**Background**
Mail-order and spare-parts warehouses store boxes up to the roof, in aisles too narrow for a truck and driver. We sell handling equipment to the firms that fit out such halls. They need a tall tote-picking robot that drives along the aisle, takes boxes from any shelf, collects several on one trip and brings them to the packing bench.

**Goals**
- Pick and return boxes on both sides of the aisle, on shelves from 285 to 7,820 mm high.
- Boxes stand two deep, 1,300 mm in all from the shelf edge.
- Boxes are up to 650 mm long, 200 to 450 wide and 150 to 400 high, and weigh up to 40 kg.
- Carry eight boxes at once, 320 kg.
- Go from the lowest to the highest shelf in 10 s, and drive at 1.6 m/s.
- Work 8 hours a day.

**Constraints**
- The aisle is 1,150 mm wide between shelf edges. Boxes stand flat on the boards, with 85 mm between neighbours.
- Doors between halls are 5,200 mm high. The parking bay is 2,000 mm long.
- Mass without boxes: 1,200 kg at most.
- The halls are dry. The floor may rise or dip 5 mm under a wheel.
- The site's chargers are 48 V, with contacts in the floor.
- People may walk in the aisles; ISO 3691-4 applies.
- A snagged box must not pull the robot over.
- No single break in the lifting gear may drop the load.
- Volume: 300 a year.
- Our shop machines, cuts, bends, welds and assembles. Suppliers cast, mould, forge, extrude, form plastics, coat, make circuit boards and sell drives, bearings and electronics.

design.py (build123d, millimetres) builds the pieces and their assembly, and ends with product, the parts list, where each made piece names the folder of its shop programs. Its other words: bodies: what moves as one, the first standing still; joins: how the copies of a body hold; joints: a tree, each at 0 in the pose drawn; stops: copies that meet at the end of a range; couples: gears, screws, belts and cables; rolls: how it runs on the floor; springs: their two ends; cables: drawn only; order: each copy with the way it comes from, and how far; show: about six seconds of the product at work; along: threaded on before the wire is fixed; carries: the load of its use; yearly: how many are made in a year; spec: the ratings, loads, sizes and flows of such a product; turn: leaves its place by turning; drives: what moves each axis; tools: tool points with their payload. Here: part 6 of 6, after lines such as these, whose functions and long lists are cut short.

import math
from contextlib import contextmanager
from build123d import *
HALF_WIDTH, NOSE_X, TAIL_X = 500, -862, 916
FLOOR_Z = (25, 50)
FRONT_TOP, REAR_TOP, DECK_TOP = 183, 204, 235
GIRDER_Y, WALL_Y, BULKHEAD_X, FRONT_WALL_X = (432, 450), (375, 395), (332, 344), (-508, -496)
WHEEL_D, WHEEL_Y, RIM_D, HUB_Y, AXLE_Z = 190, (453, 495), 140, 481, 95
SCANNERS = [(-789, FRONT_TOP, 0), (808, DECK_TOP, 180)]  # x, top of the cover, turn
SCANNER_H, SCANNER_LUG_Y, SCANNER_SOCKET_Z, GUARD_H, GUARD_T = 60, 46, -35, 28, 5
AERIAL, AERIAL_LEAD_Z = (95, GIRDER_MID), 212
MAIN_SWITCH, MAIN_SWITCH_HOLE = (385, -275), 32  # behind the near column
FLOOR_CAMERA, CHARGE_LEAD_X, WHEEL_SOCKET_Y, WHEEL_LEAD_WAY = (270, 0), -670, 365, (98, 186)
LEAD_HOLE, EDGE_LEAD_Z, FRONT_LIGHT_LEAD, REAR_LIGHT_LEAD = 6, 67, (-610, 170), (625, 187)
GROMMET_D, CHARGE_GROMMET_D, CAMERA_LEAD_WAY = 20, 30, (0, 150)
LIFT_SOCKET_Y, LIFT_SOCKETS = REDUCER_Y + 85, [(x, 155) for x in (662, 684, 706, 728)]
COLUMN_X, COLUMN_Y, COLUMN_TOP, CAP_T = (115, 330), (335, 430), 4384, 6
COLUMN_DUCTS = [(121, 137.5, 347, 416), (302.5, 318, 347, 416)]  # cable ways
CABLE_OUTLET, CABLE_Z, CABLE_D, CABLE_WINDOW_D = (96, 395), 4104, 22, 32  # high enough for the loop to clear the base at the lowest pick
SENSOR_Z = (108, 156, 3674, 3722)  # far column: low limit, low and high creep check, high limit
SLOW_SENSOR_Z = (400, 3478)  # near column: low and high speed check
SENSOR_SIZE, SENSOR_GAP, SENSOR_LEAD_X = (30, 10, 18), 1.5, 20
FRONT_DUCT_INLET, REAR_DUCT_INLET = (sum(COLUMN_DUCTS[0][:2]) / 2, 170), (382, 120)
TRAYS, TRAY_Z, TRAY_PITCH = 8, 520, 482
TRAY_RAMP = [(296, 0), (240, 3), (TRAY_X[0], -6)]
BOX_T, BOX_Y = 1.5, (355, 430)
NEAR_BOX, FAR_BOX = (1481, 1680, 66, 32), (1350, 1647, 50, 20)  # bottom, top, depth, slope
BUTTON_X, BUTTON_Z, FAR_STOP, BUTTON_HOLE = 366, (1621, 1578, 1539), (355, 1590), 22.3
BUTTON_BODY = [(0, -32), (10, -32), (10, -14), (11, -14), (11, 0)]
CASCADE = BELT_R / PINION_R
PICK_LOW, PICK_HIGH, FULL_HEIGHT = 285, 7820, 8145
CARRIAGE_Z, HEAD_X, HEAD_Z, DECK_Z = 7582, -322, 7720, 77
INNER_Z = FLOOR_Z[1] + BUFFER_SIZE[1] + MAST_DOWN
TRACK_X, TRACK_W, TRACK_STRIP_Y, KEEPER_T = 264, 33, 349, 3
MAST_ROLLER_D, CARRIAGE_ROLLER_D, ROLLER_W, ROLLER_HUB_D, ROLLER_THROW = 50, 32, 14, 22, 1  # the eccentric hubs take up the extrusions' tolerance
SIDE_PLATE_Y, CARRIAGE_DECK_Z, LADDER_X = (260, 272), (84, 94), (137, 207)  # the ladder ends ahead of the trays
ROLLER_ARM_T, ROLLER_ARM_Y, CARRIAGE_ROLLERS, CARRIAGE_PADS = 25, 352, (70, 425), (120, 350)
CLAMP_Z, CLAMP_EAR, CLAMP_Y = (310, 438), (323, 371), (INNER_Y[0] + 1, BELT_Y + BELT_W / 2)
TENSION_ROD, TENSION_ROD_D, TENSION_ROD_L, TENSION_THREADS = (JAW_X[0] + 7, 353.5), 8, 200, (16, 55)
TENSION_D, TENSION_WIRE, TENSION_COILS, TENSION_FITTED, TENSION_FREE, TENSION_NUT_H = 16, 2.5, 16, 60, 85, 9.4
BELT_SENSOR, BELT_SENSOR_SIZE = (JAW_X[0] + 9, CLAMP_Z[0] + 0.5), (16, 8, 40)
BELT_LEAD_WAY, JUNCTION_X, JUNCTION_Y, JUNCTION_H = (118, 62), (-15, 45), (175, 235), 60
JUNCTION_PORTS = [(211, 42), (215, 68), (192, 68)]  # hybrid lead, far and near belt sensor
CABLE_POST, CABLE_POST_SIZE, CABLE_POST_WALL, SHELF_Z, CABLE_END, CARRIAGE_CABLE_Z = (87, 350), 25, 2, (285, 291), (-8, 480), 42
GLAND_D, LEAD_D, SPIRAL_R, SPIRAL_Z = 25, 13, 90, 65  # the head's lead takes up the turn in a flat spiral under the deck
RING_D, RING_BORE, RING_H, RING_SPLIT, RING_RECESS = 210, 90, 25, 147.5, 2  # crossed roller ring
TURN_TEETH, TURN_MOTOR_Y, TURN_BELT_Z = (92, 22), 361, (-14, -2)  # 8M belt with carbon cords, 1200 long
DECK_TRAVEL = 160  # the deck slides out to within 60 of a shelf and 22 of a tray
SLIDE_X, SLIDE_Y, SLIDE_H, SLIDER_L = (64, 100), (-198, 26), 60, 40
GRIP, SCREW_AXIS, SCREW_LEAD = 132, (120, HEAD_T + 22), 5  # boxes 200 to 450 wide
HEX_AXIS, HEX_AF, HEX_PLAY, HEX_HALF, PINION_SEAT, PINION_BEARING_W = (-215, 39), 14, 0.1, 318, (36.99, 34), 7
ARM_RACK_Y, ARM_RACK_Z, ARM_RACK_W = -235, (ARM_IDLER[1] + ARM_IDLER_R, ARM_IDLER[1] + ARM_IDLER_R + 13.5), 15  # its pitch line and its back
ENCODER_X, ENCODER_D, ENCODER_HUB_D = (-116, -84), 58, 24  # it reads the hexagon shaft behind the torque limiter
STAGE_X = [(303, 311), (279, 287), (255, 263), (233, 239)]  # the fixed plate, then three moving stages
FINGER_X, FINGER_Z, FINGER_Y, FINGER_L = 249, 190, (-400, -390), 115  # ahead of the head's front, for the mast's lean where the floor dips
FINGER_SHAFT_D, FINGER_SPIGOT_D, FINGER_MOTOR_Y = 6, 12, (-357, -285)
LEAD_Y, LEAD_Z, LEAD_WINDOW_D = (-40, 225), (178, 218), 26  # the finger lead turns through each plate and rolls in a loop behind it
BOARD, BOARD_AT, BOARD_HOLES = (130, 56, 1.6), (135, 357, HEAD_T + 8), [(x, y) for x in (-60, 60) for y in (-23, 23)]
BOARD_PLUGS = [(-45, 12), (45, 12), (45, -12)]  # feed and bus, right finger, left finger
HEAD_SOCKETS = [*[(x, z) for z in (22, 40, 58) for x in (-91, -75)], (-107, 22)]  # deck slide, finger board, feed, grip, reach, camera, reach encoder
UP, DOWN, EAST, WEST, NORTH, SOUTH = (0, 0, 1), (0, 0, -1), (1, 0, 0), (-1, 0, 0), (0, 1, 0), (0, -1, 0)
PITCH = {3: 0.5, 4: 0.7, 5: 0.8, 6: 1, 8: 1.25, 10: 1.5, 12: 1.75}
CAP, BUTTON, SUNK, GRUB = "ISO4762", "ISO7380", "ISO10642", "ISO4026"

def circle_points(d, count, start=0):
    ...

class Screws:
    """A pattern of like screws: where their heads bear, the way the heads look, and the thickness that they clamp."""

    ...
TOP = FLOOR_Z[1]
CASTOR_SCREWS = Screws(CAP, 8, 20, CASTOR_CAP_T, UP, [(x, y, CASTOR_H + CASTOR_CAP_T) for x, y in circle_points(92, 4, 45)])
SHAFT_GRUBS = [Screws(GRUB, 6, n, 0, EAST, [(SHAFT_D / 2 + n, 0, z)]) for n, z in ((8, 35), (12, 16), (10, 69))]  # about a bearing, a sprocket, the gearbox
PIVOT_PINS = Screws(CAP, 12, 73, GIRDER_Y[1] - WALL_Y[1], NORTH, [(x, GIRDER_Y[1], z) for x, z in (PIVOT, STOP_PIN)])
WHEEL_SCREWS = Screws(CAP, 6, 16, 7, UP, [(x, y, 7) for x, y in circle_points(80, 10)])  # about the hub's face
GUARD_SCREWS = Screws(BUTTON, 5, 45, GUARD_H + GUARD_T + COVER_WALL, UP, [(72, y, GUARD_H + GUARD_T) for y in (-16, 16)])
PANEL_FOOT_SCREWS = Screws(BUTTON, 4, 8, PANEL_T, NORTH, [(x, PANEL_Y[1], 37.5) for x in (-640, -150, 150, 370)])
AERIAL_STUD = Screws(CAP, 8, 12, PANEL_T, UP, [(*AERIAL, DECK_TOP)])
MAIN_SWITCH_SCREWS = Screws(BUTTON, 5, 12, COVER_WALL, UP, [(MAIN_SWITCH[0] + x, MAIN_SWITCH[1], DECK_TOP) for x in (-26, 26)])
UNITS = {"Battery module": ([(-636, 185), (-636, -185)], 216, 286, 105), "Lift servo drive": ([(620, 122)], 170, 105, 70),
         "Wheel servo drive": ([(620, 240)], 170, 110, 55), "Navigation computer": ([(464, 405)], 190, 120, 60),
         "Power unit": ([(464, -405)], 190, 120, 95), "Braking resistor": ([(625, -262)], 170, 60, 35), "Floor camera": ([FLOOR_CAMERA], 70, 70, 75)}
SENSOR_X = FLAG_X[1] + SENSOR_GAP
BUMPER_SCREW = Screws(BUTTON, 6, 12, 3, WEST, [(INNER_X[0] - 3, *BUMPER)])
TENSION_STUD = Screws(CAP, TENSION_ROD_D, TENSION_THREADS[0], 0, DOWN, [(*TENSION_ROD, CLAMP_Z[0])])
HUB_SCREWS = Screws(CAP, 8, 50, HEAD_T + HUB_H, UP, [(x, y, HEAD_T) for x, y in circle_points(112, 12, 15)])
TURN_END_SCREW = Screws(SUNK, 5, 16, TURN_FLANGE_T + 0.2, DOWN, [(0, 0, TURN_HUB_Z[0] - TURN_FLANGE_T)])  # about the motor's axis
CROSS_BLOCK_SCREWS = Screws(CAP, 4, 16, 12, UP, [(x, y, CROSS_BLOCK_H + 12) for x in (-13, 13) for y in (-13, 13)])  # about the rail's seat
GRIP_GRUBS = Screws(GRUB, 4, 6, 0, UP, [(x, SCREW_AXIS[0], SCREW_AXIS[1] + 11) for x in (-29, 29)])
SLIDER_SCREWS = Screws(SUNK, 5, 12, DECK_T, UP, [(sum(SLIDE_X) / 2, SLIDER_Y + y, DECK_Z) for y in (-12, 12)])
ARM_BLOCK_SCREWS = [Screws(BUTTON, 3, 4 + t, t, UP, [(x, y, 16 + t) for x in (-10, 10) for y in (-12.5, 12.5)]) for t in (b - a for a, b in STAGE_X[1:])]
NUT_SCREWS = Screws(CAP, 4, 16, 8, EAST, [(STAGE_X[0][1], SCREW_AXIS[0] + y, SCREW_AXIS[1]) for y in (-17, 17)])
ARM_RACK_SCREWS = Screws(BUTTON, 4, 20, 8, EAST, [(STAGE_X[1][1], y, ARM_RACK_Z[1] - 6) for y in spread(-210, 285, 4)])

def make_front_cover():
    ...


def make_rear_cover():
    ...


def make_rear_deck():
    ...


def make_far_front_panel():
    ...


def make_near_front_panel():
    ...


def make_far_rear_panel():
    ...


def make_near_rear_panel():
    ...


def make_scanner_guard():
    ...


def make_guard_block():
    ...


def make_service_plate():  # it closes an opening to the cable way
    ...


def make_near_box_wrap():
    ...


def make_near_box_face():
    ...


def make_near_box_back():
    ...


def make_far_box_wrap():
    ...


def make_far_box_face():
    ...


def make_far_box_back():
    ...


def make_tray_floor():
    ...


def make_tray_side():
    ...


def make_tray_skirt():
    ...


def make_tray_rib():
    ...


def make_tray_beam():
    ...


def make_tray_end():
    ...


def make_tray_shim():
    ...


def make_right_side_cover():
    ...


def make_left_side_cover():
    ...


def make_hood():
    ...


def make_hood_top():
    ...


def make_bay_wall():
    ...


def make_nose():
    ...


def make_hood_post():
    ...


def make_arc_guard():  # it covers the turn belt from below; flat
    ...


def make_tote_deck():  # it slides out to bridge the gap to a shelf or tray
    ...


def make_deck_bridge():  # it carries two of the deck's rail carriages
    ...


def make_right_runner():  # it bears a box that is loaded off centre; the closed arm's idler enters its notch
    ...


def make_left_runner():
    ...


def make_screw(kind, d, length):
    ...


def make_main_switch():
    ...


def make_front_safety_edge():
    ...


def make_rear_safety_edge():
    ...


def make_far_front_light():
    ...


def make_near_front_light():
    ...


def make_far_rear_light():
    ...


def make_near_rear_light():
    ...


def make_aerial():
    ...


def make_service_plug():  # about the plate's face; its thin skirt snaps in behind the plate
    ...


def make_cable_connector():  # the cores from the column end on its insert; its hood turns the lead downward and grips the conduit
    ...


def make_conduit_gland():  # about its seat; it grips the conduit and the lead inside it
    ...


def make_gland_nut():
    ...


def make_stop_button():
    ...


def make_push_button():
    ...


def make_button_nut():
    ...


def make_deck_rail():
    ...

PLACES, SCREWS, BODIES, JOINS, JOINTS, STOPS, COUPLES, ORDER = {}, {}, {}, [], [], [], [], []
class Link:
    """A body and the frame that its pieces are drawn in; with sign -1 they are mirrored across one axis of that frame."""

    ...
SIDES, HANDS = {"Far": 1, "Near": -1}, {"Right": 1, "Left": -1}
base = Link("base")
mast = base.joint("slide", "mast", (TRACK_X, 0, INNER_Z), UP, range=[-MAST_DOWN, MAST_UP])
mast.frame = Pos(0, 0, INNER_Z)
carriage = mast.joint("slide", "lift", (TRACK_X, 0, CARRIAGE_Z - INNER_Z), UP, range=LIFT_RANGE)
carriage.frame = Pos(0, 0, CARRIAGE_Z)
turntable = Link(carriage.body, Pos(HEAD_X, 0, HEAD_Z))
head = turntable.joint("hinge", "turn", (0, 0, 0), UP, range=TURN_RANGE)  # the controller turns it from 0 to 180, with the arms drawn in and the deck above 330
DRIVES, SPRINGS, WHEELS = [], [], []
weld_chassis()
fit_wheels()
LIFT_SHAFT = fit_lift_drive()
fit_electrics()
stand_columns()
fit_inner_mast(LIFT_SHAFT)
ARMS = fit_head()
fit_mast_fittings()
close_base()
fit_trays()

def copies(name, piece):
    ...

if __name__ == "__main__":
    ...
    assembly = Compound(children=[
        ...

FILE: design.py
        *copies("Hood post", make_hood_post()),  # Hood post
        *copies("Arc guard", make_arc_guard()),  # Arc guard
        *copies("Deck bridge", make_deck_bridge()),  # Deck bridge
        *copies("Tote deck", make_tote_deck()),  # Tote deck
        *copies("Deck rail", make_deck_rail()),  # Deck rail
        *copies("Right runner", make_right_runner()),  # Right runner
        *copies("Left runner", make_left_runner()),  # Left runner
        *copies("Nose", make_nose()),  # Nose
        *copies("Hood top", make_hood_top()),  # Hood top
        *copies("Hood", make_hood()),  # Hood
        *copies("Bay wall", make_bay_wall()),  # Bay wall
        *copies("Right side cover", make_right_side_cover()),  # Right side cover
        *copies("Left side cover", make_left_side_cover()),  # Left side cover
        *copies("Far box wrap", make_far_box_wrap()),  # Far box wrap
        *copies("Far box face", make_far_box_face()),  # Far box face
        *copies("Far box back", make_far_box_back()),  # Far box back
        *copies("Far stop button", make_stop_button()),  # Far stop button
        *copies("Button nut", make_button_nut()),  # Button nut
        *copies("Service plate", make_service_plate()),  # Service plate
        *copies("Service plug", make_service_plug()),  # Service plug
        *copies("Near box wrap", make_near_box_wrap()),  # Near box wrap
        *copies("Near box face", make_near_box_face()),  # Near box face
        *copies("Near box back", make_near_box_back()),  # Near box back
        *copies("Near stop button", make_stop_button()),  # Near stop button
        *copies("Start button", make_push_button()),  # Start button
        *copies("Reset button", make_push_button()),  # Reset button
        *copies("Cable connector", make_cable_connector()),  # Cable connector
        *copies("Conduit gland", make_conduit_gland()),  # Conduit gland
        *copies("Gland nut", make_gland_nut()),  # Gland nut
        *copies("Front cover", make_front_cover()),  # Front cover
        *copies("Rear cover", make_rear_cover()),  # Rear cover
        *copies("Rear deck", make_rear_deck()),  # Rear deck
        *copies("Main switch", make_main_switch()),  # Main switch
        *copies("Guard block", make_guard_block()),  # Guard block
        *copies("Scanner guard", make_scanner_guard()),  # Scanner guard
        *copies("Front safety edge", make_front_safety_edge()),  # Front safety edge
        *copies("Rear safety edge", make_rear_safety_edge()),  # Rear safety edge
        *copies("Far front light", make_far_front_light()),  # Far front light
        *copies("Far front panel", make_far_front_panel()),  # Far front panel
        *copies("Far rear light", make_far_rear_light()),  # Far rear light
        *copies("Far rear panel", make_far_rear_panel()),  # Far rear panel
        *copies("Near front light", make_near_front_light()),  # Near front light
        *copies("Near front panel", make_near_front_panel()),  # Near front panel
        *copies("Near rear light", make_near_rear_light()),  # Near rear light
        *copies("Near rear panel", make_near_rear_panel()),  # Near rear panel
        *copies("Aerial", make_aerial()),  # Aerial
        *copies("Tray beam", make_tray_beam()),  # Tray beam
        *copies("Tray floor", make_tray_floor()),  # Tray floor
        *copies("Tray skirt", make_tray_skirt()),  # Tray skirt
        *copies("Tray side", make_tray_side()),  # Tray side
        *copies("Tray end", make_tray_end()),  # Tray end
        *copies("Tray rib", make_tray_rib()),  # Tray rib
        *copies("Tray shim", make_tray_shim()),  # Tray shim
        *copies("Countersunk screw M3x16", make_screw(SUNK, 3, 16)),  # Countersunk screw M3x16
        *copies("Countersunk screw M3x20", make_screw(SUNK, 3, 20)),  # Countersunk screw M3x20
        *copies("Countersunk screw M4x10", make_screw(SUNK, 4, 10)),  # Countersunk screw M4x10
        *copies("Countersunk screw M5x12", make_screw(SUNK, 5, 12)),  # Countersunk screw M5x12
        *copies("Countersunk screw M5x16", make_screw(SUNK, 5, 16)),  # Countersunk screw M5x16
        *copies("Countersunk screw M5x25", make_screw(SUNK, 5, 25)),  # Countersunk screw M5x25
        *copies("Countersunk screw M6x16", make_screw(SUNK, 6, 16)),  # Countersunk screw M6x16
        *copies("Countersunk screw M10x25", make_screw(SUNK, 10, 25)),  # Countersunk screw M10x25
        *copies("Countersunk screw M10x40", make_screw(SUNK, 10, 40)),  # Countersunk screw M10x40
        *copies("Set screw M3x5", make_screw(GRUB, 3, 5)),  # Set screw M3x5
        *copies("Set screw M3x6", make_screw(GRUB, 3, 6)),  # Set screw M3x6
        *copies("Set screw M4x6", make_screw(GRUB, 4, 6)),  # Set screw M4x6
        *copies("Set screw M5x6", make_screw(GRUB, 5, 6)),  # Set screw M5x6
        *copies("Set screw M6x8", make_screw(GRUB, 6, 8)),  # Set screw M6x8
        *copies("Set screw M6x10", make_screw(GRUB, 6, 10)),  # Set screw M6x10
        *copies("Set screw M6x12", make_screw(GRUB, 6, 12)),  # Set screw M6x12
        *copies("Cap screw M3x10", make_screw(CAP, 3, 10)),  # Cap screw M3x10
        *copies("Cap screw M3x12", make_screw(CAP, 3, 12)),  # Cap screw M3x12
        *copies("Cap screw M4x12", make_screw(CAP, 4, 12)),  # Cap screw M4x12
        *copies("Cap screw M4x14", make_screw(CAP, 4, 14)),  # Cap screw M4x14
        *copies("Cap screw M4x16", make_screw(CAP, 4, 16)),  # Cap screw M4x16
        *copies("Cap screw M4x30", make_screw(CAP, 4, 30)),  # Cap screw M4x30
        *copies("Cap screw M5x14", make_screw(CAP, 5, 14)),  # Cap screw M5x14
        *copies("Cap screw M5x16", make_screw(CAP, 5, 16)),  # Cap screw M5x16
        *copies("Cap screw M5x20", make_screw(CAP, 5, 20)),  # Cap screw M5x20
        *copies("Cap screw M5x25", make_screw(CAP, 5, 25)),  # Cap screw M5x25
        *copies("Cap screw M6x16", make_screw(CAP, 6, 16)),  # Cap screw M6x16
        *copies("Cap screw M6x20", make_screw(CAP, 6, 20)),  # Cap screw M6x20
        *copies("Cap screw M6x35", make_screw(CAP, 6, 35)),  # Cap screw M6x35
        *copies("Cap screw M6x55", make_screw(CAP, 6, 55)),  # Cap screw M6x55
        *copies("Cap screw M8x8", make_screw(CAP, 8, 8)),  # Cap screw M8x8
        *copies("Cap screw M8x16", make_screw(CAP, 8, 16)),  # Cap screw M8x16
        *copies("Cap screw M8x20", make_screw(CAP, 8, 20)),  # Cap screw M8x20
        *copies("Cap screw M8x22", make_screw(CAP, 8, 22)),  # Cap screw M8x22
        *copies("Cap screw M8x25", make_screw(CAP, 8, 25)),  # Cap screw M8x25
        *copies("Cap screw M8x30", make_screw(CAP, 8, 30)),  # Cap screw M8x30
        *copies("Cap screw M8x40", make_screw(CAP, 8, 40)),  # Cap screw M8x40
        *copies("Cap screw M8x50", make_screw(CAP, 8, 50)),  # Cap screw M8x50
        *copies("Cap screw M10x16", make_screw(CAP, 10, 16)),  # Cap screw M10x16
        *copies("Cap screw M10x35", make_screw(CAP, 10, 35)),  # Cap screw M10x35
        *copies("Cap screw M12x20", make_screw(CAP, 12, 20)),  # Cap screw M12x20
        *copies("Cap screw M12x25", make_screw(CAP, 12, 25)),  # Cap screw M12x25
        *copies("Cap screw M12x35", make_screw(CAP, 12, 35)),  # Cap screw M12x35
        *copies("Button screw M3x6", make_screw(BUTTON, 3, 6)),  # Button screw M3x6
        *copies("Button screw M3x10", make_screw(BUTTON, 3, 10)),  # Button screw M3x10
        *copies("Button screw M3x12", make_screw(BUTTON, 3, 12)),  # Button screw M3x12
        *copies("Button screw M3x20", make_screw(BUTTON, 3, 20)),  # Button screw M3x20
        *copies("Button screw M3x22", make_screw(BUTTON, 3, 22)),  # Button screw M3x22
        *copies("Button screw M4x8", make_screw(BUTTON, 4, 8)),  # Button screw M4x8
        *copies("Button screw M4x10", make_screw(BUTTON, 4, 10)),  # Button screw M4x10
        *copies("Button screw M4x20", make_screw(BUTTON, 4, 20)),  # Button screw M4x20
        *copies("Button screw M5x12", make_screw(BUTTON, 5, 12)),  # Button screw M5x12
        *copies("Button screw M5x16", make_screw(BUTTON, 5, 16)),  # Button screw M5x16
        *copies("Button screw M5x45", make_screw(BUTTON, 5, 45)),  # Button screw M5x45
        *copies("Button screw M6x12", make_screw(BUTTON, 6, 12)),  # Button screw M6x12
        *copies("Button screw M6x20", make_screw(BUTTON, 6, 20)),  # Button screw M6x20
        *copies("Button screw M8x30", make_screw(BUTTON, 8, 30)),  # Button screw M8x30
    ])

# ---- What each piece is
BLACK, SILVER, WHITE, BRIGHT = "#2c2c2e paint", "#c4c6c7 paint", "#e6e7e8 paint", "aluminium"
STEEL, SHEET, ALLOY, ALLOY_SHEET, EXTRUDED = "mild steel S235", "steel DC01", "aluminium 6061-T6", "aluminium 5052-H32", "aluminium 6063-T6"
MADE = [
    (STEEL, SILVER, ["Floor plate"]),
    (STEEL, BLACK, ["Cross tube", "Front bulkhead", "Rear bulkhead", "Well wall", "Girder", "Wheel arch", "Idler plate", "Bearing plate", "Castor ring", "Castor cap",
                     "Cover post", "Front scanner post", "Rear scanner post"]),
    (STEEL, BLACK, ["Swing arm", "Top tie", "Top bracket", "Column cap", "Tray beam", "Tray rib", "Tray end", "Top beam", "Top beam end", "Carriage deck", "Carriage side",
                     "Cable post", "Cable shelf"]),
    ("structural steel S355", BLACK, ["Roller arm"]),
    (SHEET, BLACK, ["Tray floor", "Tray side", "Tray skirt", "Service plate", "Belly pan", "Apron", "Shell back", "Notch wall", "Leg back"]),
    (SHEET, SILVER, [f"{name} box {part}" for name in SIDES for part in ("wrap", "face", "back")] + ["Chain guard"]),
    (STEEL, "blackened steel", ["Chain anchor", "Stop plate", "Buffer lug", "Sensor flag", "Bearing retainer", "Turn lug", "Pulley flange", "Idler spacer"]),
    ("structural steel S355", "blackened steel", ["Chain comb"]),
    (SHEET, "zinc steel", ["Pusher", "Column shim", "Bulkhead shim", "Tray shim", "Top beam shim", "Pad shim", "Strip keeper"]),
    ("stainless steel 304", "steel", ["Tension rod"]),
    ("steel C45", "steel", ["Cross shaft", "Transfer shaft", "Hexagon shaft", "Arm pinion"]),
    ("spring steel", "steel", ["Wheel spring", "Tension spring", "Mast strip", "Track strip"]),
    ("phosphor bronze", "bronze", ["Pivot bush"]),
    ("acetal (POM)", "white plastic", ["Mast shoe", "Guide pad", "Track pad"]),
    ("ABS", "#2c2c2e plastic", ["Front cover", "Rear cover"]),
    ("ABS", "#e6e7e8 plastic", ["Rear deck"]),
    (EXTRUDED, BRIGHT, ["Far column", "Near column", "Column cover"]),
    (ALLOY_SHEET, SILVER, [f"{name} {end} panel" for name in SIDES for end in ("front", "rear")]),
    (ALLOY_SHEET, BLACK, ["Hood", "Hood top", "Bay wall", "Right side cover", "Left side cover", "Nose", "Scanner guard", "Hood floor"]),
    (ALLOY_SHEET, BRIGHT, ["Arc guard", "Tote deck", "Right runner", "Left runner"]),
    (ALLOY, BLACK, ["Head plate", "Guard block", "Hood post", "Beam end cover"]),
    (ALLOY, BRIGHT, ["Far inner column", "Near inner column", "Wheel rim", "Transfer housing", "Ladder", "Belt clamp", "Belt jaw", "Turn hub", "Deck bridge", "Arm foot",
                     "Near belt clamp", "Near belt jaw", "Tension jaw", "Tension plate",
                     "Right arm plate", "Left arm plate", "First stage", "Second stage", "Third stage", "Grip seat", "Grip jaw", "Finger fork", "Finger", "Pusher block"]),
    ("FR4", "green", ["Finger board"])]


def male(d, length, pitch=None, start=0):
    return [{"male": True, "d": d, "pitch": pitch or PITCH[d], "from": [0, 0, -start], "to": [0, 0, -start - length]}]


def female(d, z0, z1, pitch=None):
    return [{"male": False, "d": d, "pitch": pitch or PITCH[d], "from": [0, 0, z0], "to": [0, 0, z1]}]


DARK, CASE = "blackened steel", "#3a3c40 paint"
CASTOR, WHEEL_UNIT = "twin-wheel swivel castor for guided vehicles, 80 mm, 700 kg at 7 km/h", "wheel drive 48 V 1 kW: servo motor, brake, encoder, planetary gearbox 16:1"
LIFT_UNIT, FLANGE_UNIT = "servo gearmotor 48 V 4 kW with brake and absolute encoder, bevel gearbox 20:1", "flange bearing unit UCFL206"
IDLER, BELT_IDLER = "idler sprocket 10B, 15 teeth, on a sealed ball bearing", "idler pulley HTD 8M, 26 teeth, on sealed ball bearings and a sleeve"
MAST_RACK = "rack and pinion set, module 2: racks 16 x 20 with 292 teeth and ends for butting; pinion of 29 teeth, bore 25 with keyway"
ARM_IDLER_UNIT, ARM_PULLEY = "idler spur gear, module 1.5, 22 teeth, on sealed ball bearings", "eccentric tensioning pulley AT5, 15 teeth, on a needle bearing"
MAST_ROLLER, CARRIAGE_ROLLER = (f"sealed needle track roller {d} x {ROLLER_W} on an eccentric hub" for d in (MAST_ROLLER_D, CARRIAGE_ROLLER_D))
DECK_SLIDE = "electric slide 24 V 40 W, stroke 160: stepper motor, ball screw, encoder and CAN driver"
TRANSFER_BEARING = "double-row angular contact ball bearing 3205-2RS, 25 x 52 x 20.6"
RING, TURN_UNIT = "crossed roller bearing RU148, 90 x 210 x 25", "servo gearmotor 48 V 400 W with brake and absolute encoder, planetary gearbox 20:1"
GRIP_UNIT, REACH_UNIT = "servo gearmotor 48 V 100 W with absolute encoder, bevel gearbox 2:1", "servo gearmotor 48 V 400 W with absolute encoder, bevel gearbox 20:1, ball-detent torque limiter 15.8 N m"
ENCODER_UNIT = "multi-turn absolute encoder 58 mm, 24 V 1 W, CAN, with a hollow shaft for hexagon 14 and a sprung foot"
FINGER_UNIT, LIGHT = "planetary gear motor 19 mm, 24 V 3 W, 131:1, with encoder", "flexible LED light strip 24 V 3 W in a blue polyurethane jacket"
BOUGHT = {  # name as sold, material, finish, grams, threads
    "Castor plate": (CASTOR, "steel", "zinc steel", 800, CASTOR_SCREWS.threads(11)), "Castor fork": (CASTOR, "steel", "zinc steel", 900),
    "Castor wheel": (CASTOR, "polyurethane", "#9a9c9e plastic", 300),
    "Wheel drive": (WHEEL_UNIT, "steel", CASE, 7200), "Wheel hub": (WHEEL_UNIT, "steel", "steel", 750, WHEEL_SCREWS.threads(12)),
    "Tyre": ("polyurethane tyre 190 x 42, bore 140, for bonding", "polyurethane", "black rubber", 800),
    "Shoulder screw": ("shoulder screw ISO 7379 16 x 55, M12", "steel", DARK, 135, male(12, 18, start=PIVOT_PINS.grip)),
    "Lift gearmotor": (LIFT_UNIT, "steel", CASE, 31000), "Lift output": (LIFT_UNIT, "steel", "steel", 1150, SHAFT_GRUBS[2].threads(10)),
    "Reducer key": ("parallel key DIN 6885 A 8x7x70", "steel", "steel", 30), "Sprocket key": ("parallel key DIN 6885 A 8x7x32", "steel", "steel", 13),
    "Transfer key": ("parallel key DIN 6885 B 8x7x16", "steel", "steel", 7), "End washer": ("countersunk end washer 32 x 4 for M6", "steel", DARK, 23),
    "Rack dowel": ("ISO2338 6x24",), "Arm dowel": ("ISO2338 5x12",), "Foot dowel": ("ISO2338 6x16",),
    "Flange bearing": (FLANGE_UNIT, "cast iron", CASE, 850), "Bearing insert": (FLANGE_UNIT, "steel", "steel", 280, SHAFT_GRUBS[0].threads(8)),
    "Drive sprocket": ("sprocket ISO 606 10B, 15 teeth, bore 30 with keyway", "steel", DARK, 520, SHAFT_GRUBS[1].threads(12)),
    "Idler sprocket": (IDLER, "steel", DARK, 430), "Idler sleeve": (IDLER, "steel", "steel", 65),
    "Lift chain": ("roller chain ISO 606 10B-1, 566 links, with turnbuckle", "steel", DARK, 8700),
    "Battery module": ("lithium-ion battery 50.4 V 32.5 Ah with BMS on CAN, fuse, thermistor and switched charge port", "aluminium", CASE, 13000),
    "Lift servo drive": ("servo drive 48 V 100 A, 200 A peak, with brake output and STO", "aluminium", CASE, 1900),
    "Wheel servo drive": ("two-channel servo drive 48 V 2 x 30 A, 75 A peak, with brake outputs and STO", "aluminium", CASE, 1400),
    "Navigation computer": ("fanless industrial computer 24 V 40 W with IMU, radio, Ethernet, CAN and safety controller", "aluminium", CASE, 1700),
    "Power unit": ("power unit 48 V 250 A, 400 A peak: main and branch fuses, precharge, two contactors, safety relay, 24 V 15 A converter", "steel", CASE, 4200),
    "Main switch": ("lockable battery isolator switch 60 V 250 A", "PA6", "red plastic", 260, MAIN_SWITCH_SCREWS.threads(12)),
    "Limit sensor": ("flat inductive safety sensor 24 V, range 4 mm", "PBT-GF30", "black plastic", 15),
    "Braking resistor": ("braking resistor 1 ohm 500 W with thermal switch", "aluminium", BRIGHT, 700),
    "Floor camera": ("floor code camera 24 V 4 W with ring light", "aluminium", CASE, 450),
    "Charging contacts": ("charging contact plate 60 V 60 A with pilot contact", "PA6", "black plastic", 700),
    "Scanner": ("safety laser scanner 24 V 7 W", "aluminium", "#b9bbbd paint", 750, GUARD_SCREWS.threads(12)),
    "Front safety edge": ("safety edge, rubber switch strip 24 V, front", "rubber", "black rubber", 420), "Rear safety edge": ("safety edge, rubber switch strip 24 V, rear", "rubber", "black rubber", 430),
    **{f"{name} {end} light": (f"{LIGHT}, {name.lower()} {end}", "TPU", "#00a8ff plastic", 25) for name in SIDES for end in ("front", "rear")},
    "Aerial": ("whip aerial 2.4 and 5 GHz, M8 stud", "ABS", "black plastic", 35, male(8, 12)),
    "Buffer": ("polyurethane buffer 40 x 30 with steel cap, M8 stud", "polyurethane", "black rubber", 75, male(8, 23)),
    "Top buffer": ("polyurethane buffer 25 x 20 with steel cap, M6 stud", "polyurethane", "black rubber", 22, male(6, 12)),
    "Turn buffer": ("polyurethane side stop 30 x 20 on a steel core, M10 stud", "polyurethane", "black rubber", 45, male(10, 10)),
    "Mast rack": (MAST_RACK, "steel", DARK, 4050), "Mast pinion": (MAST_RACK, "steel", DARK, 260),
    "Tie plug": ("ribbed tube plug 80 x 50", "LDPE", "black plastic", 25), "Service plug": ("domed blanking plug 20 mm", "LDPE", "black plastic", 3),
    "Transfer bearing outer": (TRANSFER_BEARING, "steel", "steel", 125), "Transfer bearing inner": (TRANSFER_BEARING, "steel", "steel", 55),
    "Pinion bearing outer": ("BEARING 6805",), "Pinion bearing inner": ("BEARING 6805",),
    "Lift pulley": ("timing pulley HTD 8M, 26 teeth, bore 25 with keyway", "steel", DARK, 470),
    "Belt idler": (BELT_IDLER, "aluminium", BRIGHT, 190), "Belt idler sleeve": (BELT_IDLER, "steel", "steel", 115),
    "Lift belt": ("open-ended timing belt HTD 8M, 20 wide, cut to 1133 teeth, polyurethane with steel cords", "TPU", "#d0d2d3 plastic", 950),
    "Tension pin": ("ISO2338 6x50",), "Tension sleeve": ("spacer sleeve 8.2 x 10 x 52", "steel", "zinc steel", 10),
    "Tension nut": ("flange lock nut M8 with a nylon insert, DIN 6926", "steel", "zinc steel", 8, female(TENSION_ROD_D, 0, TENSION_NUT_H)),
    "Belt sensor": ("flat inductive sensor 24 V for all metals, range 3 mm, normally closed", "PBT-GF30", "black plastic", 12),
    "Junction box": ("junction box for a hybrid lead 60 V 25 A, with two sensor sockets whose relays lie in the stop circuit", "aluminium", CASE, 260),

    "Column bumper": ("rubber bumper 36 x 8 with a steel washer moulded in, for M6", "rubber", "black rubber", 12),
    "Mast shoe sleeve": ("spacer sleeve 8.2 x 10 x 19", "steel", "zinc steel", 3.8), "Track pad sleeve": ("spacer sleeve 6.2 x 8 x 6", "steel", "zinc steel", 1),
    "Mast roller": (MAST_ROLLER, "steel", "steel", 165), "Mast roller hub": (MAST_ROLLER, "steel", "steel", 24),
    "Carriage roller": (CARRIAGE_ROLLER, "steel", "steel", 45), "Carriage roller hub": (CARRIAGE_ROLLER, "steel", "steel", 24),
    "Turn ring outer": (RING, "steel", "steel", 3200), "Turn ring inner": (RING, "steel", "steel", 1900, HUB_SCREWS.threads(RING_H)),
    "Turn wheel": ("timing pulley ring 8M, 92 teeth, with one flange and a register of 210", "aluminium", BRIGHT, 1100),
    "Turn pulley": ("timing pulley 8M, 22 teeth, bore 14 with keyway", "steel", DARK, 200),
    "Turn belt": ("timing belt 8M, 12 wide, 1200 long, polyurethane with carbon cords", "TPU", "black rubber", 65),
    "Turn gearmotor": (TURN_UNIT, "steel", CASE, 3300), "Turn output": (TURN_UNIT, "steel", "steel", 26, TURN_END_SCREW.threads(14)),
    "Grip gearmotor": (GRIP_UNIT, "steel", CASE, 1100), "Grip output": (GRIP_UNIT, "steel", "steel", 140, GRIP_GRUBS.threads(5)),
    "Reach gearmotor": (REACH_UNIT, "steel", CASE, 2600), "Reach output": (REACH_UNIT, "steel", "steel", 340, Screws(GRUB, 5, 6, 0, NORTH, [(0, 13, 38)]).threads(6)),
    "Reach encoder": (ENCODER_UNIT, "aluminium", CASE, 210), "Encoder hub": (ENCODER_UNIT, "steel", "steel", 60),
    **{f"{hand} ball screw": (f"ball screw 12 x 5, {hand.lower()} hand", "steel", "steel", 290) for hand in HANDS},
    **{f"{hand} ball nut": (f"ball screw 12 x 5, {hand.lower()} hand", "steel", "steel", 120, NUT_SCREWS.threads(8)) for hand in HANDS},
    "Screw support": ("ball screw support unit BF10", "steel", DARK, 280),
    "Cross rail": ("profile rail HGR15, 640 long", "steel", "steel", 930), "Cross block": ("rail carriage HGH15CA", "steel", "steel", 190, CROSS_BLOCK_SCREWS.threads(5)),
    "Arm rail": ("miniature rail MGN15, 636 long", "steel", "steel", 670), "Arm block": ("rail carriage MGN15C", "steel", "steel", 65, ARM_BLOCK_SCREWS[0].threads(5)),
    "Deck rail": ("miniature rail MGN15, 560 long, 14 holes at 40", "steel", "steel", 590),
    "Deck slide": (DECK_SLIDE, "aluminium", BRIGHT, 950), "Deck slider": (DECK_SLIDE, "aluminium", BRIGHT, 60, SLIDER_SCREWS.threads(10)),
    "Arm rack": ("gear rack, module 1.5, 15 x 15, 553 long", "steel", DARK, 870, ARM_RACK_SCREWS.threads(ARM_RACK_W)),
    "Arm idler": (ARM_IDLER_UNIT, "steel", DARK, 75), "Arm idler sleeve": (ARM_IDLER_UNIT, "steel", "steel", 14),
    "Arm pulley": (ARM_PULLEY, "aluminium", BRIGHT, 12), "Arm pulley hub": (ARM_PULLEY, "steel", "steel", 12),
    "Arm belt": ("endless timing belt AT5, 10 wide, 1275 long, polyurethane with steel cords", "TPU", "#d0d2d3 plastic", 42),
    "Finger gearmotor": (FINGER_UNIT, "steel", "steel", 105), "Finger shaft": (FINGER_UNIT, "steel", "steel", 8),
    "Head drive": ("three-axis servo drive 48 V 3 x 12 A, 35 A peak, with brake output, STO, CAN, RS-485 and feed-through sockets", "aluminium", CASE, 1500),
    "Depth camera": ("depth camera 24 V 4 W with code reader and Ethernet", "aluminium", "black plastic", 160),
    "Deck standoff": ("hexagon standoff M4 x 65, male and female", "steel", "zinc steel", 28, male(4, 8) + female(4, 65, 53)),
    "Bridge standoff": ("hexagon standoff M5 x 40, male and female", "aluminium", BRIGHT, 9, male(5, 8) + female(5, 40, 28)),
    "Board standoff": ("hexagon standoff M3 x 8, male and female", "brass", "brass", 1.8, male(3, 6) + female(3, 8, 2)),
    "Cable connector": ("hybrid bulkhead connector 60 V 25 A with Ethernet, plugged, in an angled hood for a 22 mm conduit", "aluminium", "black plastic", 140),
    "Conduit gland": ("gland M25 x 1.5 for a 22 mm flexible conduit, with strain relief", "PA6", "black plastic", 25, male(25, 14, 1.5)),
    "Gland nut": ("lock nut M25 x 1.5", "PA6", "black plastic", 3, female(25, -6, -12, 1.5)),
    "Short grommet": ("rubber sleeve grommet 20 x 12", "rubber", "black rubber", 3), "Long grommet": ("rubber sleeve grommet 20 x 18", "rubber", "black rubber", 4),
    "Floor grommet": ("rubber sleeve grommet 30 x 25", "rubber", "black rubber", 8),
    "Near stop button": ("emergency stop 22 mm, metal, turn to release, two NC contacts 24 V 2 A", "aluminium", "chrome", 60, male(22, 14, 1)),
    "Far stop button": ("emergency stop 22 mm, red, turn to release, two NC contacts 24 V 2 A", "PA6", "red plastic", 35, male(22, 14, 1)),
    "Start button": ("push button 22 mm, blue, 24 V 2 A", "PA6", "#1f7fe0 plastic", 24, male(22, 14, 1)),
    "Reset button": ("push button 22 mm, white, 24 V 2 A", "PA6", "white plastic", 24, male(22, 14, 1)),
    "Button nut": ("panel nut M22 x 1", "brass", "nickel", 7, female(22, -BOX_T, -BOX_T - 4, 1))}
PIECES = {name: {"folder": name.lower().replace(" ", "_"), "material": material, "finish": finish} for material, finish, names in MADE for name in names}
PIECES |= {name: dict(zip(("bought", "material", "finish", "grams", "threads"), entry)) for name, entry in BOUGHT.items()}
PIECES |= {name: {"bought": f"{kind} M{d}x{length}", "finish": "zinc steel" if name in (WHEEL_SCREWS.name, PANEL_FOOT_SCREWS.name, BUMPER_SCREW.name) else DARK} for name, (kind, d, length) in SCREWS.items()}
PIECES["Tension rod"]["threads"] = male(TENSION_ROD_D, TENSION_THREADS[0]) + male(TENSION_ROD_D, TENSION_THREADS[1], start=TENSION_THREADS[0] - TENSION_ROD_L)
for jaw_name, jaw_sign in (("Belt jaw", 1), ("Near belt jaw", -1)):
    PIECES[jaw_name]["threads"] = TENSION_STUD.side(jaw_sign).threads(TENSION_THREADS[0] + 3)


# ---- Cables
def cable(d, points, finish="black rubber"):
    """Points are (link, place) or (link, place, direction); a direction that is left out follows the neighbours."""
    places = [Vector(link.point(p)) for link, p, *_ in points]
    ways = [Vector(link.way(way[0])) if way else places[min(k + 1, len(places) - 1)] - places[max(k - 1, 0)] for k, (link, _, *way) in enumerate(points)]
    return {"d": d, "finish": finish, "through": [[point[0].body, list(p), [round(c, 3) for c in w.normalized()]] for point, p, w in zip(points, places, ways)]}


def on(link, *points):
    return [(link, *p) if isinstance(p[0], tuple) else (link, p) for p in points]


def socket(name, shift=0, row=0, way=DOWN):
    """The end of a cable in a socket on top of a boxed unit; the sockets stand in rows -1, 0 and 1."""
    (x, y), (length, _, height) = UNITS[name][0][0], UNITS[name][1:]
    return on(base, ((x + length / 2 - 21 + 9 * row, y + shift, TOP + height - 8), way))


def over_wheel(side, y, lift=0):
    """From the nose to the rear along the wheel arch, and on past the heads of the column's screws."""
    return on(side, ((-480, y, 138 + lift), EAST), ((-160, y, 138 + lift), EAST), (-100 - lift / 2, y, 166 + lift / 2), (-45, y + 3, 211 + lift), ((10, y + 6, 214 + lift), EAST),
              (150, y + 10, 212 + lift), ((335, y + 10, 195 + lift), EAST))


def over_motor(x, *ys):
    return on(base, *[((x, y, 212), (0, ys[-1] - ys[0], 0)) for y in ys])


far, near = base.side(1), base.side(-1)
POWER, COMPUTER, LIFT_DRIVE, WHEEL_DRIVE = "Power unit", "Navigation computer", "Lift servo drive", "Wheel servo drive"
BATTERY_Y = [UNITS["Battery module"][0][0][1] + k * UNITS["Battery module"][2] / 2 for k in (-1, 1)]
BUTTON_BACK = BOX_Y[1] + BUTTON_BODY[0][1]
CABLES = [cable(4, on(near, ((BUTTON_X, BUTTON_BACK, low + 5), SOUTH), ((BUTTON_X, BUTTON_BACK - 16, (low + high) / 2), UP), ((BUTTON_X, BUTTON_BACK, high - 5), NORTH))) for high, low in zip(BUTTON_Z, BUTTON_Z[1:])]
SWITCH_X, SWITCH_Y = MAIN_SWITCH
MAIN_ENDS = (on(base, (378, -440, 205), ((SWITCH_X, -390, 210), NORTH), ((SWITCH_X, SWITCH_Y - 20, 210), NORTH)), on(near, ((490, 452, 188), EAST)) + socket(POWER, -44, 1))
for k, finish in ((0, "red rubber"), (1, "black rubber")):  # plus and minus: charging contacts, link between the modules, main lead, feeds of the two drives
    CABLES += [cable(10, on(base, ((CHARGE_LEAD_X - 6 + 12 * k, 0, FLOOR_Z[0]), UP), ((CHARGE_LEAD_X - 6 + 12 * k, 0, 60), UP), ((CHARGE_LEAD_X - 20 + 40 * k, BATTERY_Y[0], 105), NORTH)), finish),
               cable(13, on(base, ((-590 + 20 * k, BATTERY_Y[0], 110), SOUTH), ((-590 + 20 * k, -BATTERY_Y[0], 110), SOUTH)), finish),
               cable(13, on(near, ((-550 - 15 * k, BATTERY_Y[1], 138), NORTH), ((-550 - 15 * k, 400, 138), NORTH)) + over_wheel(near, 458 + 14 * k) + MAIN_ENDS[k], finish),
               cable(9, socket(POWER, 46 - 12 * k, 1, UP) + over_motor(590 - 12 * k, -280, 30) + socket(LIFT_DRIVE, 5, 1 - 2 * k), finish),
               cable(7, socket(POWER, 22 - 10 * k, 1, UP) + over_motor(566 - 10 * k, -290, 90) + socket(WHEEL_DRIVE, -38, 1 - 2 * k), finish)]
for k, (x, z) in enumerate(LIFT_SOCKETS):  # the lift motor's three phases, then its earth, brake and encoder
    CABLES += [cable(9 if k < 3 else 8, socket(LIFT_DRIVE, -38 + 12 * (k // 2), 2 * (k % 2) - 1, UP) + on(base, ((x, 35, z + 6), SOUTH), ((x, LIFT_SOCKET_Y, z), SOUTH)))]
CABLES += [cable(13, on(base, ((SWITCH_X + 32, SWITCH_Y, 210), EAST), ((470, -330, 202), SOUTH), (488, -410, 192)) + socket(POWER, -28, 1), "red rubber"),
           cable(8, socket(POWER, 42, -1, UP) + over_motor(515, -290, 270) + socket(COMPUTER, -42, -1)),
           cable(8, socket(LIFT_DRIVE, 24, 1, UP) + over_motor(640, 50, -170) + socket("Braking resistor")),
           cable(5, socket(COMPUTER, -42, 1, UP) + on(base, ((610, 305, 165), (1, -1, 0))) + socket(WHEEL_DRIVE, 12, -1)),
           cable(5, socket(WHEEL_DRIVE, -22, -1, UP) + on(base, ((660, 190, 150), SOUTH)) + socket(LIFT_DRIVE, 38, -1)),
           cable(3, on(base, ((CHARGE_LEAD_X, -9, FLOOR_Z[0]), UP), ((CHARGE_LEAD_X, -9, 60), UP), ((CHARGE_LEAD_X, -BATTERY_Y[0], 90), SOUTH))),  # pilot
           cable(5, on(base, ((-615, BATTERY_Y[0], 110), SOUTH), ((-615, -BATTERY_Y[0], 110), SOUTH))),  # the modules' bus, and on to the computer
           cable(5, on(far, ((-560, BATTERY_Y[1], 138), NORTH), ((-560, 410, 138), NORTH)) + over_wheel(far, 467) + on(far, (470, 440, 178)) + socket(COMPUTER, 36, 1)),
           cable(3, on(base, ((*AERIAL, DECK_TOP - AERIAL_STUD.length), DOWN), ((AERIAL[0], GIRDER_Y[1] + 1, AERIAL_LEAD_Z), NORTH), ((AERIAL[0] + 15, 459, AERIAL_LEAD_Z + 10), EAST), (290, 459, 220),
                       (390, 452, 196), (490, 425, 170)) + socket(COMPUTER, 8, -1)),
           cable(6, socket("Floor camera", 0, 0, UP) + on(base, ((BULKHEAD_X[0] - 8, *CAMERA_LEAD_WAY), EAST), ((BULKHEAD_X[1] + 12, *CAMERA_LEAD_WAY), EAST), (470, 130, 175), (500, 320, 170))
                 + socket(COMPUTER, -28, -1)),
           cable(8, on(base, ((SCANNERS[0][0] + 85, 0, FRONT_TOP + SCANNER_SOCKET_Z), EAST), ((-552, 0, 146), EAST), ((-519, 36, 146), NORTH), ((-519, 440, 138), NORTH)) + over_wheel(far, 458)
                 + on(far, (485, 430, 165)) + socket(COMPUTER, 22, -1)),
           cable(6, on(base, ((SCANNERS[1][0] - 85, 0, DECK_TOP + SCANNER_SOCKET_Z), WEST), (675, 25, 222), (625, 100, 224), (585, 330, 180)) + socket(COMPUTER, -20, 1)),
           cable(4, on(base, ((NOSE_X + 5, 0, EDGE_LEAD_Z), EAST), ((NOSE_X + 25, 0, EDGE_LEAD_Z), EAST), (-800, -120, 70), (-768, -320, 120), (-700, -385, 138), (-580, -455, 150)) + over_wheel(near, 465, 11)
                 + on(near, (420, 455, 192), (470, 430, 180)) + socket(POWER, -10, -1)),
           cable(4, on(base, ((TAIL_X - 6, 0, EDGE_LEAD_Z), WEST), ((TAIL_X - 25, 0, EDGE_LEAD_Z), WEST), (832, -110, 80), (800, -222, 130), (700, -300, 175), (590, -415, 180)) + socket(POWER, -16, 1))]
REAR_DUCT_X = sum(COLUMN_DUCTS[1][:2]) / 2


def into_duct(side, shift):
    """Through the rear bulkhead and up into a column's rear cable way."""
    y, z = REAR_DUCT_INLET[0] + shift, REAR_DUCT_INLET[1]
    return on(side, ((485, y, 178), WEST), ((385, y, 170), WEST), ((364, y, z + 22), DOWN), ((BULKHEAD_X[1], y, z), WEST), ((REAR_DUCT_X + 18, y, z), WEST), ((REAR_DUCT_X, y, z + 18), UP))


for side, unit, swing, box, contact in ((far, COMPUTER, "far swing", FAR_BOX, FAR_STOP), (near, POWER, "near swing", NEAR_BOX, (BUTTON_X, BUTTON_Z[0]))):
    (lead_x, lead_z), duct_y = WHEEL_LEAD_WAY, REAR_DUCT_INLET[0] + 3
    to_drive = on(far, (500, 425, 191), (620, 330, 185)) + socket(WHEEL_DRIVE, 36) if side is far else on(near, (470, 400, 165)) + over_motor(500, -280, 40) + on(base, (620, 200, 190)) + socket(WHEEL_DRIVE, -8, 1)
    CABLES += [cable(10, on(Link(swing, sign=side.sign), ((0, WHEEL_SOCKET_Y, AXLE_Z + 32), UP))
                     + on(side, ((55, 382, lead_z), EAST), ((lead_x, GIRDER_Y[0] - 5, lead_z), NORTH), ((lead_x, GIRDER_Y[1], lead_z), NORTH), (lead_x + 30, 484, lead_z - 16), ((220, 480, 121), EAST),
                          ((310, 480, 121), EAST), (400, 472, 160)) + to_drive),
               cable(4, on(side, ((FRONT_LIGHT_LEAD[0], 482, FRONT_LIGHT_LEAD[1]), SOUTH), ((FRONT_LIGHT_LEAD[0], 470, FRONT_LIGHT_LEAD[1]), SOUTH), (-570, 456, 158)) + over_wheel(side, 456, 11)
                     + on(side, (420, 460, 194), (470, 445, 184)) + socket(unit, 36 * side.sign, -1)),
               cable(4, on(side, ((REAR_LIGHT_LEAD[0], 488, REAR_LIGHT_LEAD[1]), SOUTH), ((REAR_LIGHT_LEAD[0], 455, REAR_LIGHT_LEAD[1]), SOUTH), (575, 428, 182)) + socket(unit, 22 * side.sign, 0)),
               cable(5, socket(unit, -12 * side.sign, -1, UP) + into_duct(side, 3)
                     + on(side, ((REAR_DUCT_X, duct_y, box[0] + 12), UP), ((REAR_DUCT_X + 18, duct_y, box[0] + 30), EAST), ((contact[0], 367, contact[1] - 31), UP), ((contact[0], BUTTON_BACK, contact[1]), NORTH)))]
SENSOR_TAP = (SENSOR_X + SENSOR_LEAD_X, COLUMN_Y[0] + 30)
for side, unit, heights in ((far, COMPUTER, SENSOR_Z), (near, POWER, SLOW_SENSOR_Z)):  # the lift's sensors hang on one trunk lead in each column
    CABLES += [cable(5, socket(unit, -20 * side.sign, -1, UP) + into_duct(side, -3) + on(side, ((*SENSOR_TAP, SENSOR_Z[0] + 70), UP), ((*SENSOR_TAP, heights[-1] + 20), UP)))]
    CABLES += [cable(3, on(side, ((SENSOR_TAP[0], COLUMN_Y[0], z), NORTH), ((SENSOR_TAP[0], COLUMN_DUCTS[1][2], z), NORTH), ((*SENSOR_TAP, max(z + 20, SENSOR_Z[0] + 70)), UP))) for z in heights]
for side, port in zip(map(carriage.side, SIDES.values()), JUNCTION_PORTS[1:]):  # belt sensors: out under the jaw's ear, down the roller arm and in through the side plate
    (x, z), (way_x, way_z), arm_x = BELT_SENSOR, BELT_LEAD_WAY, TRACK_X - ROLLER_ARM_T / 2 - 2
    CABLES += [cable(3, on(side, ((x, CLAMP_Y[0] + 4, z + BELT_SENSOR_SIZE[2]), UP), ((x, CLAMP_Y[0] - 8, CLAMP_EAR[1] - 6), SOUTH), ((x + 16, 312, CLAMP_EAR[1] - 6), EAST),
                           ((arm_x, 310, CLAMP_EAR[1] - 22), DOWN), ((arm_x, 310, 250), DOWN), ((arm_x - 2, 292, 220), (0, -1, -0.5)), ((230, 275, 195), (-1, 0, -2)), ((170, 275, 80), (-1, 0, -1)),
                           ((way_x + 14, 284, way_z), WEST), ((way_x, SIDE_PLATE_Y[1], way_z), SOUTH), ((way_x, SIDE_PLATE_Y[0] - 6, way_z), SOUTH))
                     + on(carriage, ((way_x - 4, port[0] + 28 * side.sign, way_z + 3), (0, -side.sign, 0)), ((JUNCTION_X[1] + 30, *port), WEST), ((JUNCTION_X[1] - 6, *port), WEST)))]
PLUGS = [(BOARD_AT[0] + x, BOARD_AT[1] + y, BOARD_AT[2] + BOARD[2]) for x, y in BOARD_PLUGS]
(DUCT_X, DUCT_Z), (OUTLET_X, OUTLET_Y) = FRONT_DUCT_INLET, CABLE_OUTLET
for k, (d, finish) in enumerate(((5, "red rubber"), (5, "black rubber"), (6, "black rubber"), (6, "black rubber"))):  # up the far column: 48 V plus and minus; 24 V, CAN and STO; Ethernet
    u, v, y = 6.2 * (k % 2 - 0.5), 6.2 * (k // 2 - 0.5), OUTLET_Y + 6.5 * (k - 1.5)
    start = socket(POWER, -2 - 7 * k, 0, UP) + over_motor(542 - 6.5 * k, -310, 290) + on(far, (495 + u, 378, 197 + v)) if k < 3 else socket(COMPUTER, 8, 1, UP) + on(far, ((490, 425, 185), WEST))
    CABLES += [cable(d, start + on(far, (420, 455 - u, 178 + v), ((330, 470 - u, DUCT_Z + v), WEST), ((DUCT_X + 24, 470 - u, DUCT_Z + v), WEST), ((DUCT_X + u, 447, DUCT_Z + v), SOUTH),
                                   ((DUCT_X + u, 412, DUCT_Z + v), SOUTH), ((DUCT_X + u, 385 + v, DUCT_Z + 30), UP), ((DUCT_X + 4, y, DUCT_Z + 300), UP), ((DUCT_X + 4, y, CABLE_Z - 19), UP),
                                   ((COLUMN_X[0], y, CABLE_Z), WEST)), finish)]
LOOP_WAY, LOOP_Z = Vector(CABLE_END) - Vector(CABLE_OUTLET), CABLE_Z - CABLE_D - 12
OVER_WAY, OVER_Z = Vector(CABLE_POST) - Vector(CABLE_END), SHELF_Z[0] + 14
SPIRAL = [((HEAD_X + (SPIRAL_R + 25 * (1 - k / 4)) * x, (SPIRAL_R + 25 * (1 - k / 4)) * y, SPIRAL_Z), (-y, x, 0)) for k, (x, y) in enumerate(circle_points(2, 4, 90))]
SLIDE_PORT, BOARD_PORT, FEED_PORT, GRIP_PORT, REACH_PORT, CAMERA_PORT, ENCODER_PORT = [(x, 336, z) for x, z in HEAD_SOCKETS]
CABLES += [  # on as one hybrid lead: round the hanging loop in a conduit, down the carriage's post, through the junction box, round the spiral and up through the turn ring
    cable(CABLE_D, on(base, ((*CABLE_OUTLET, CABLE_Z - CABLE_D), DOWN), ((*CABLE_OUTLET, LOOP_Z), DOWN))
          + on(mast, ((*list(Vector(CABLE_OUTLET) + LOOP_WAY / 2)[:2], LOOP_Z - LOOP_WAY.length / 2 - INNER_Z), LOOP_WAY), ((*CABLE_END, LOOP_Z - INNER_Z), UP))
          + on(carriage, ((*CABLE_END, SHELF_Z[0] - 24), UP))),
    cable(LEAD_D, on(carriage, ((*CABLE_END, OVER_Z), UP), ((*list(Vector(CABLE_END) + OVER_WAY / 2)[:2], OVER_Z + OVER_WAY.length / 2), OVER_WAY),
                     ((*CABLE_POST, OVER_Z), DOWN), ((*CABLE_POST, CARRIAGE_DECK_Z[0] - 2), DOWN), ((CABLE_POST[0], CABLE_POST[1] - 42, CARRIAGE_CABLE_Z), SOUTH),
                     ((CABLE_POST[0], SIDE_PLATE_Y[0] - 8, CARRIAGE_CABLE_Z), SOUTH), ((JUNCTION_X[1] - 6, *JUNCTION_PORTS[0]), WEST))),
    cable(LEAD_D, on(carriage, ((JUNCTION_X[0] + 6, *JUNCTION_PORTS[0]), WEST), ((JUNCTION_X[0] - 20, *JUNCTION_PORTS[0]), WEST), ((-130, 160, SPIRAL_Z), (-1, -0.5, 0)), *SPIRAL)
          + on(head, ((45, 50, CARRIAGE_Z + SPIRAL_Z - HEAD_Z), (-1, -0.3, 0)), ((0, 0, -25), UP), ((0, 0, 0), UP), ((-22, 32, 39), (-0.57, 0.82, 0)), (-48, 80, 39), ((-58, 125, 45), NORTH),
               ((-78, 250, 42), NORTH), (FEED_PORT, NORTH))),
    cable(9, on(head, ((-66, TURN_MOTOR_Y, 170), EAST), ((-30, TURN_MOTOR_Y, 170), EAST))),
    cable(6, on(head, (GRIP_PORT, SOUTH), (-38, 288, 34), ((0, 250, SCREW_AXIS[1]), SOUTH))),
    cable(8, on(head, (REACH_PORT, SOUTH), ((-94, 240, 52), SOUTH), ((-94, 120, 43), SOUTH), ((-92, 25, 39), SOUTH), (-45, -22, 39), ((0, -68, HEX_AXIS[1]), SOUTH))),
    cable(5, on(head, (ENCODER_PORT, SOUTH), ((-107, 320, 22), SOUTH), ((-107, 270, 40), (0, -1, 0.2)), ((-107, 120, 46), SOUTH), ((-107, -100, 42), SOUTH),
               ((sum(ENCODER_X) / 2, HEX_AXIS[0] + ENCODER_D / 2 - 6, HEX_AXIS[1]), SOUTH))),
    cable(6, on(head, (BOARD_PORT, SOUTH), ((-50, 308, 24), EAST), ((40, 308, 30), EAST), (80, 338, 50), (PLUGS[0], DOWN))),
    cable(5, on(head, (SLIDE_PORT, SOUTH), ((-62, 300, 16), EAST), ((45, 300, 24), EAST), ((90, 255, 42), SOUTH), ((90, 120, 41), SOUTH), ((SLIDE_X[1] - 10, SLIDE_Y[1], 30), SOUTH))),
    cable(5, on(head, (CAMERA_PORT, SOUTH), ((-100, 200, 62), SOUTH), ((-100, 20, 56), SOUTH), ((-62, -205, 53), SOUTH), (-58, -250, 41), ((-30, -326, 35), SOUTH)))]
for links, plug in zip(ARMS, PLUGS[1:]):  # leads of the finger motors: round the bay wall, then a rolling loop between each two plates
    side, (front, rear), (low, high), half = head.side(links[0].sign, 0), LEAD_Y, LEAD_Z, (LEAD_Z[1] - LEAD_Z[0]) / 2
    points = on(head, (plug, UP), ((plug[0], plug[1], 220), UP)) + on(side, ((240, 352, 280), EAST), (308, 326, 278), ((319, 290, 270), SOUTH))
    for k, (inner, outer) in enumerate(STAGE_X[:3]):
        points += on(links[k], ((outer + 8, front, low), SOUTH), (((inner + outer) / 2, front - half, low + half), (inner - outer - 16, 0, 2 * half)), ((inner - 8, front, high), NORTH))
        points += on(links[k + 1], ((inner - 8, rear, high), NORTH), ((inner - 8, rear + half, low + half), DOWN), ((inner - 8, rear, low), SOUTH))
    CABLES += [cable(4, points + on(links[3], ((FINGER_X, FINGER_MOTOR_Y[1], FINGER_Z), SOUTH)))]

product = {
    "name": "Tote-picking warehouse robot with a telescopic mast", "yearly": 300,
    "pieces": PIECES, "bodies": BODIES, "joins": JOINS, "joints": JOINTS, "stops": STOPS, "couples": COUPLES, "springs": SPRINGS, "drives": DRIVES,
    "rolls": {"along": list(WEST), "wheels": WHEELS},
    "tools": [{"on": "Tote deck-1", "at": head.point((0, 0, DECK_Z)), "payload_kg": 40}],
    "carries": [{"on": [f"Tray floor-{k}" for k in range(1, TRAYS + 1)], "newtons": TRAYS * 400}, {"on": ["Tote deck-1"], "newtons": 400}],
    # 48 V rail: two battery modules in parallel, 50.4 V 65 Ah, by two 50 mm2 leads through the main switch to the power unit's 250 A fuse and contactors;
    #   175 A with every drive at its rating, 380 A for the seconds of their peaks. The pilot contact tells the BMS when to open the charge port.
    #   Lift motor (95 A, 190 peak) with brake and encoder: lift servo drive, 125 A fuse, two 25 mm2 cores; three 25 mm2 phases and a lead for earth, brake
    #   and encoder to the motor; the braking resistor hangs on that drive.
    #   Wheel motors (25 A each, 73 peak) with brakes and encoders: wheel servo drive, 63 A fuse, two 10 mm2 cores, one 10 mm cable each, on the wheel arches.
    #   Turn motor with brake, grip motor, reach motor and their encoders: head drive (20 A, 35 peak), 25 A fuse, two 4 mm2 cores up the column and in the hybrid lead.
    # 24 V rail: the power unit's converter, 15 A, with a fuse for each branch. Computer, scanners, floor camera, safety edges, lift sensors, lights and buttons in the base,
    #   the belt sensors at the carriage's junction box, the reach encoder and the depth camera; a 5 A branch behind the safety relay feeds the deck slide and the finger board (two bridges for the finger motors and their encoders).
    # Signals: CAN from the computer to the battery modules; CAN and STO to the wheel and lift drives, and through the power unit to the head drive, which passes CAN
    #   to the deck slide and the reach encoder and RS-485 to the finger board; Ethernet from the computer to the depth camera; a coaxial lead to the aerial.
    #   The near column's two sensors (through the power unit) and the far column's inner two tell the safety controller where to check the lift's speed and its encoder.
    #   The reach encoder knows the arms' place after the limiter has slipped: lift, turn and travel are barred unless it reads them drawn in, and a difference from the motor's encoder stops the pick.
    # Stop circuit: both stop buttons, safety edges, scanners, the lift's two limit sensors and, through the junction box and the hybrid lead, both belt sensors open the safety relay;
    #   the drives brake on a ramp, then contactors, STO and the 5 A branch drop and the brakes close.
    "cables": CABLES,
    "order": ORDER,
    "show": [{"move": {"right finger": 90, "left finger": 90, "right reach": 500, "deck": DECK_TRAVEL}, "seconds": 1.3},
             {"move": {"right finger": 0, "left finger": 0, "right arm": 22}, "seconds": 0.4},
             {"move": {"right reach": 0, "deck": 0}, "seconds": 1.3},
             {"move": {"mast": (TRAY_Z + (TRAYS - 1) * TRAY_PITCH + TRAY_RAMP[1][1] - HEAD_Z - DECK_Z) / (1 + CASCADE), "turn": 90, "roll": 900}, "seconds": 3},
             {"move": {"right reach": 300, "deck": DECK_TRAVEL}, "seconds": 0.8}],
    "spec": {"grams": 1000000, "size": [1814, 1000, FULL_HEIGHT], "volts": 48, "run_hours": 8}}
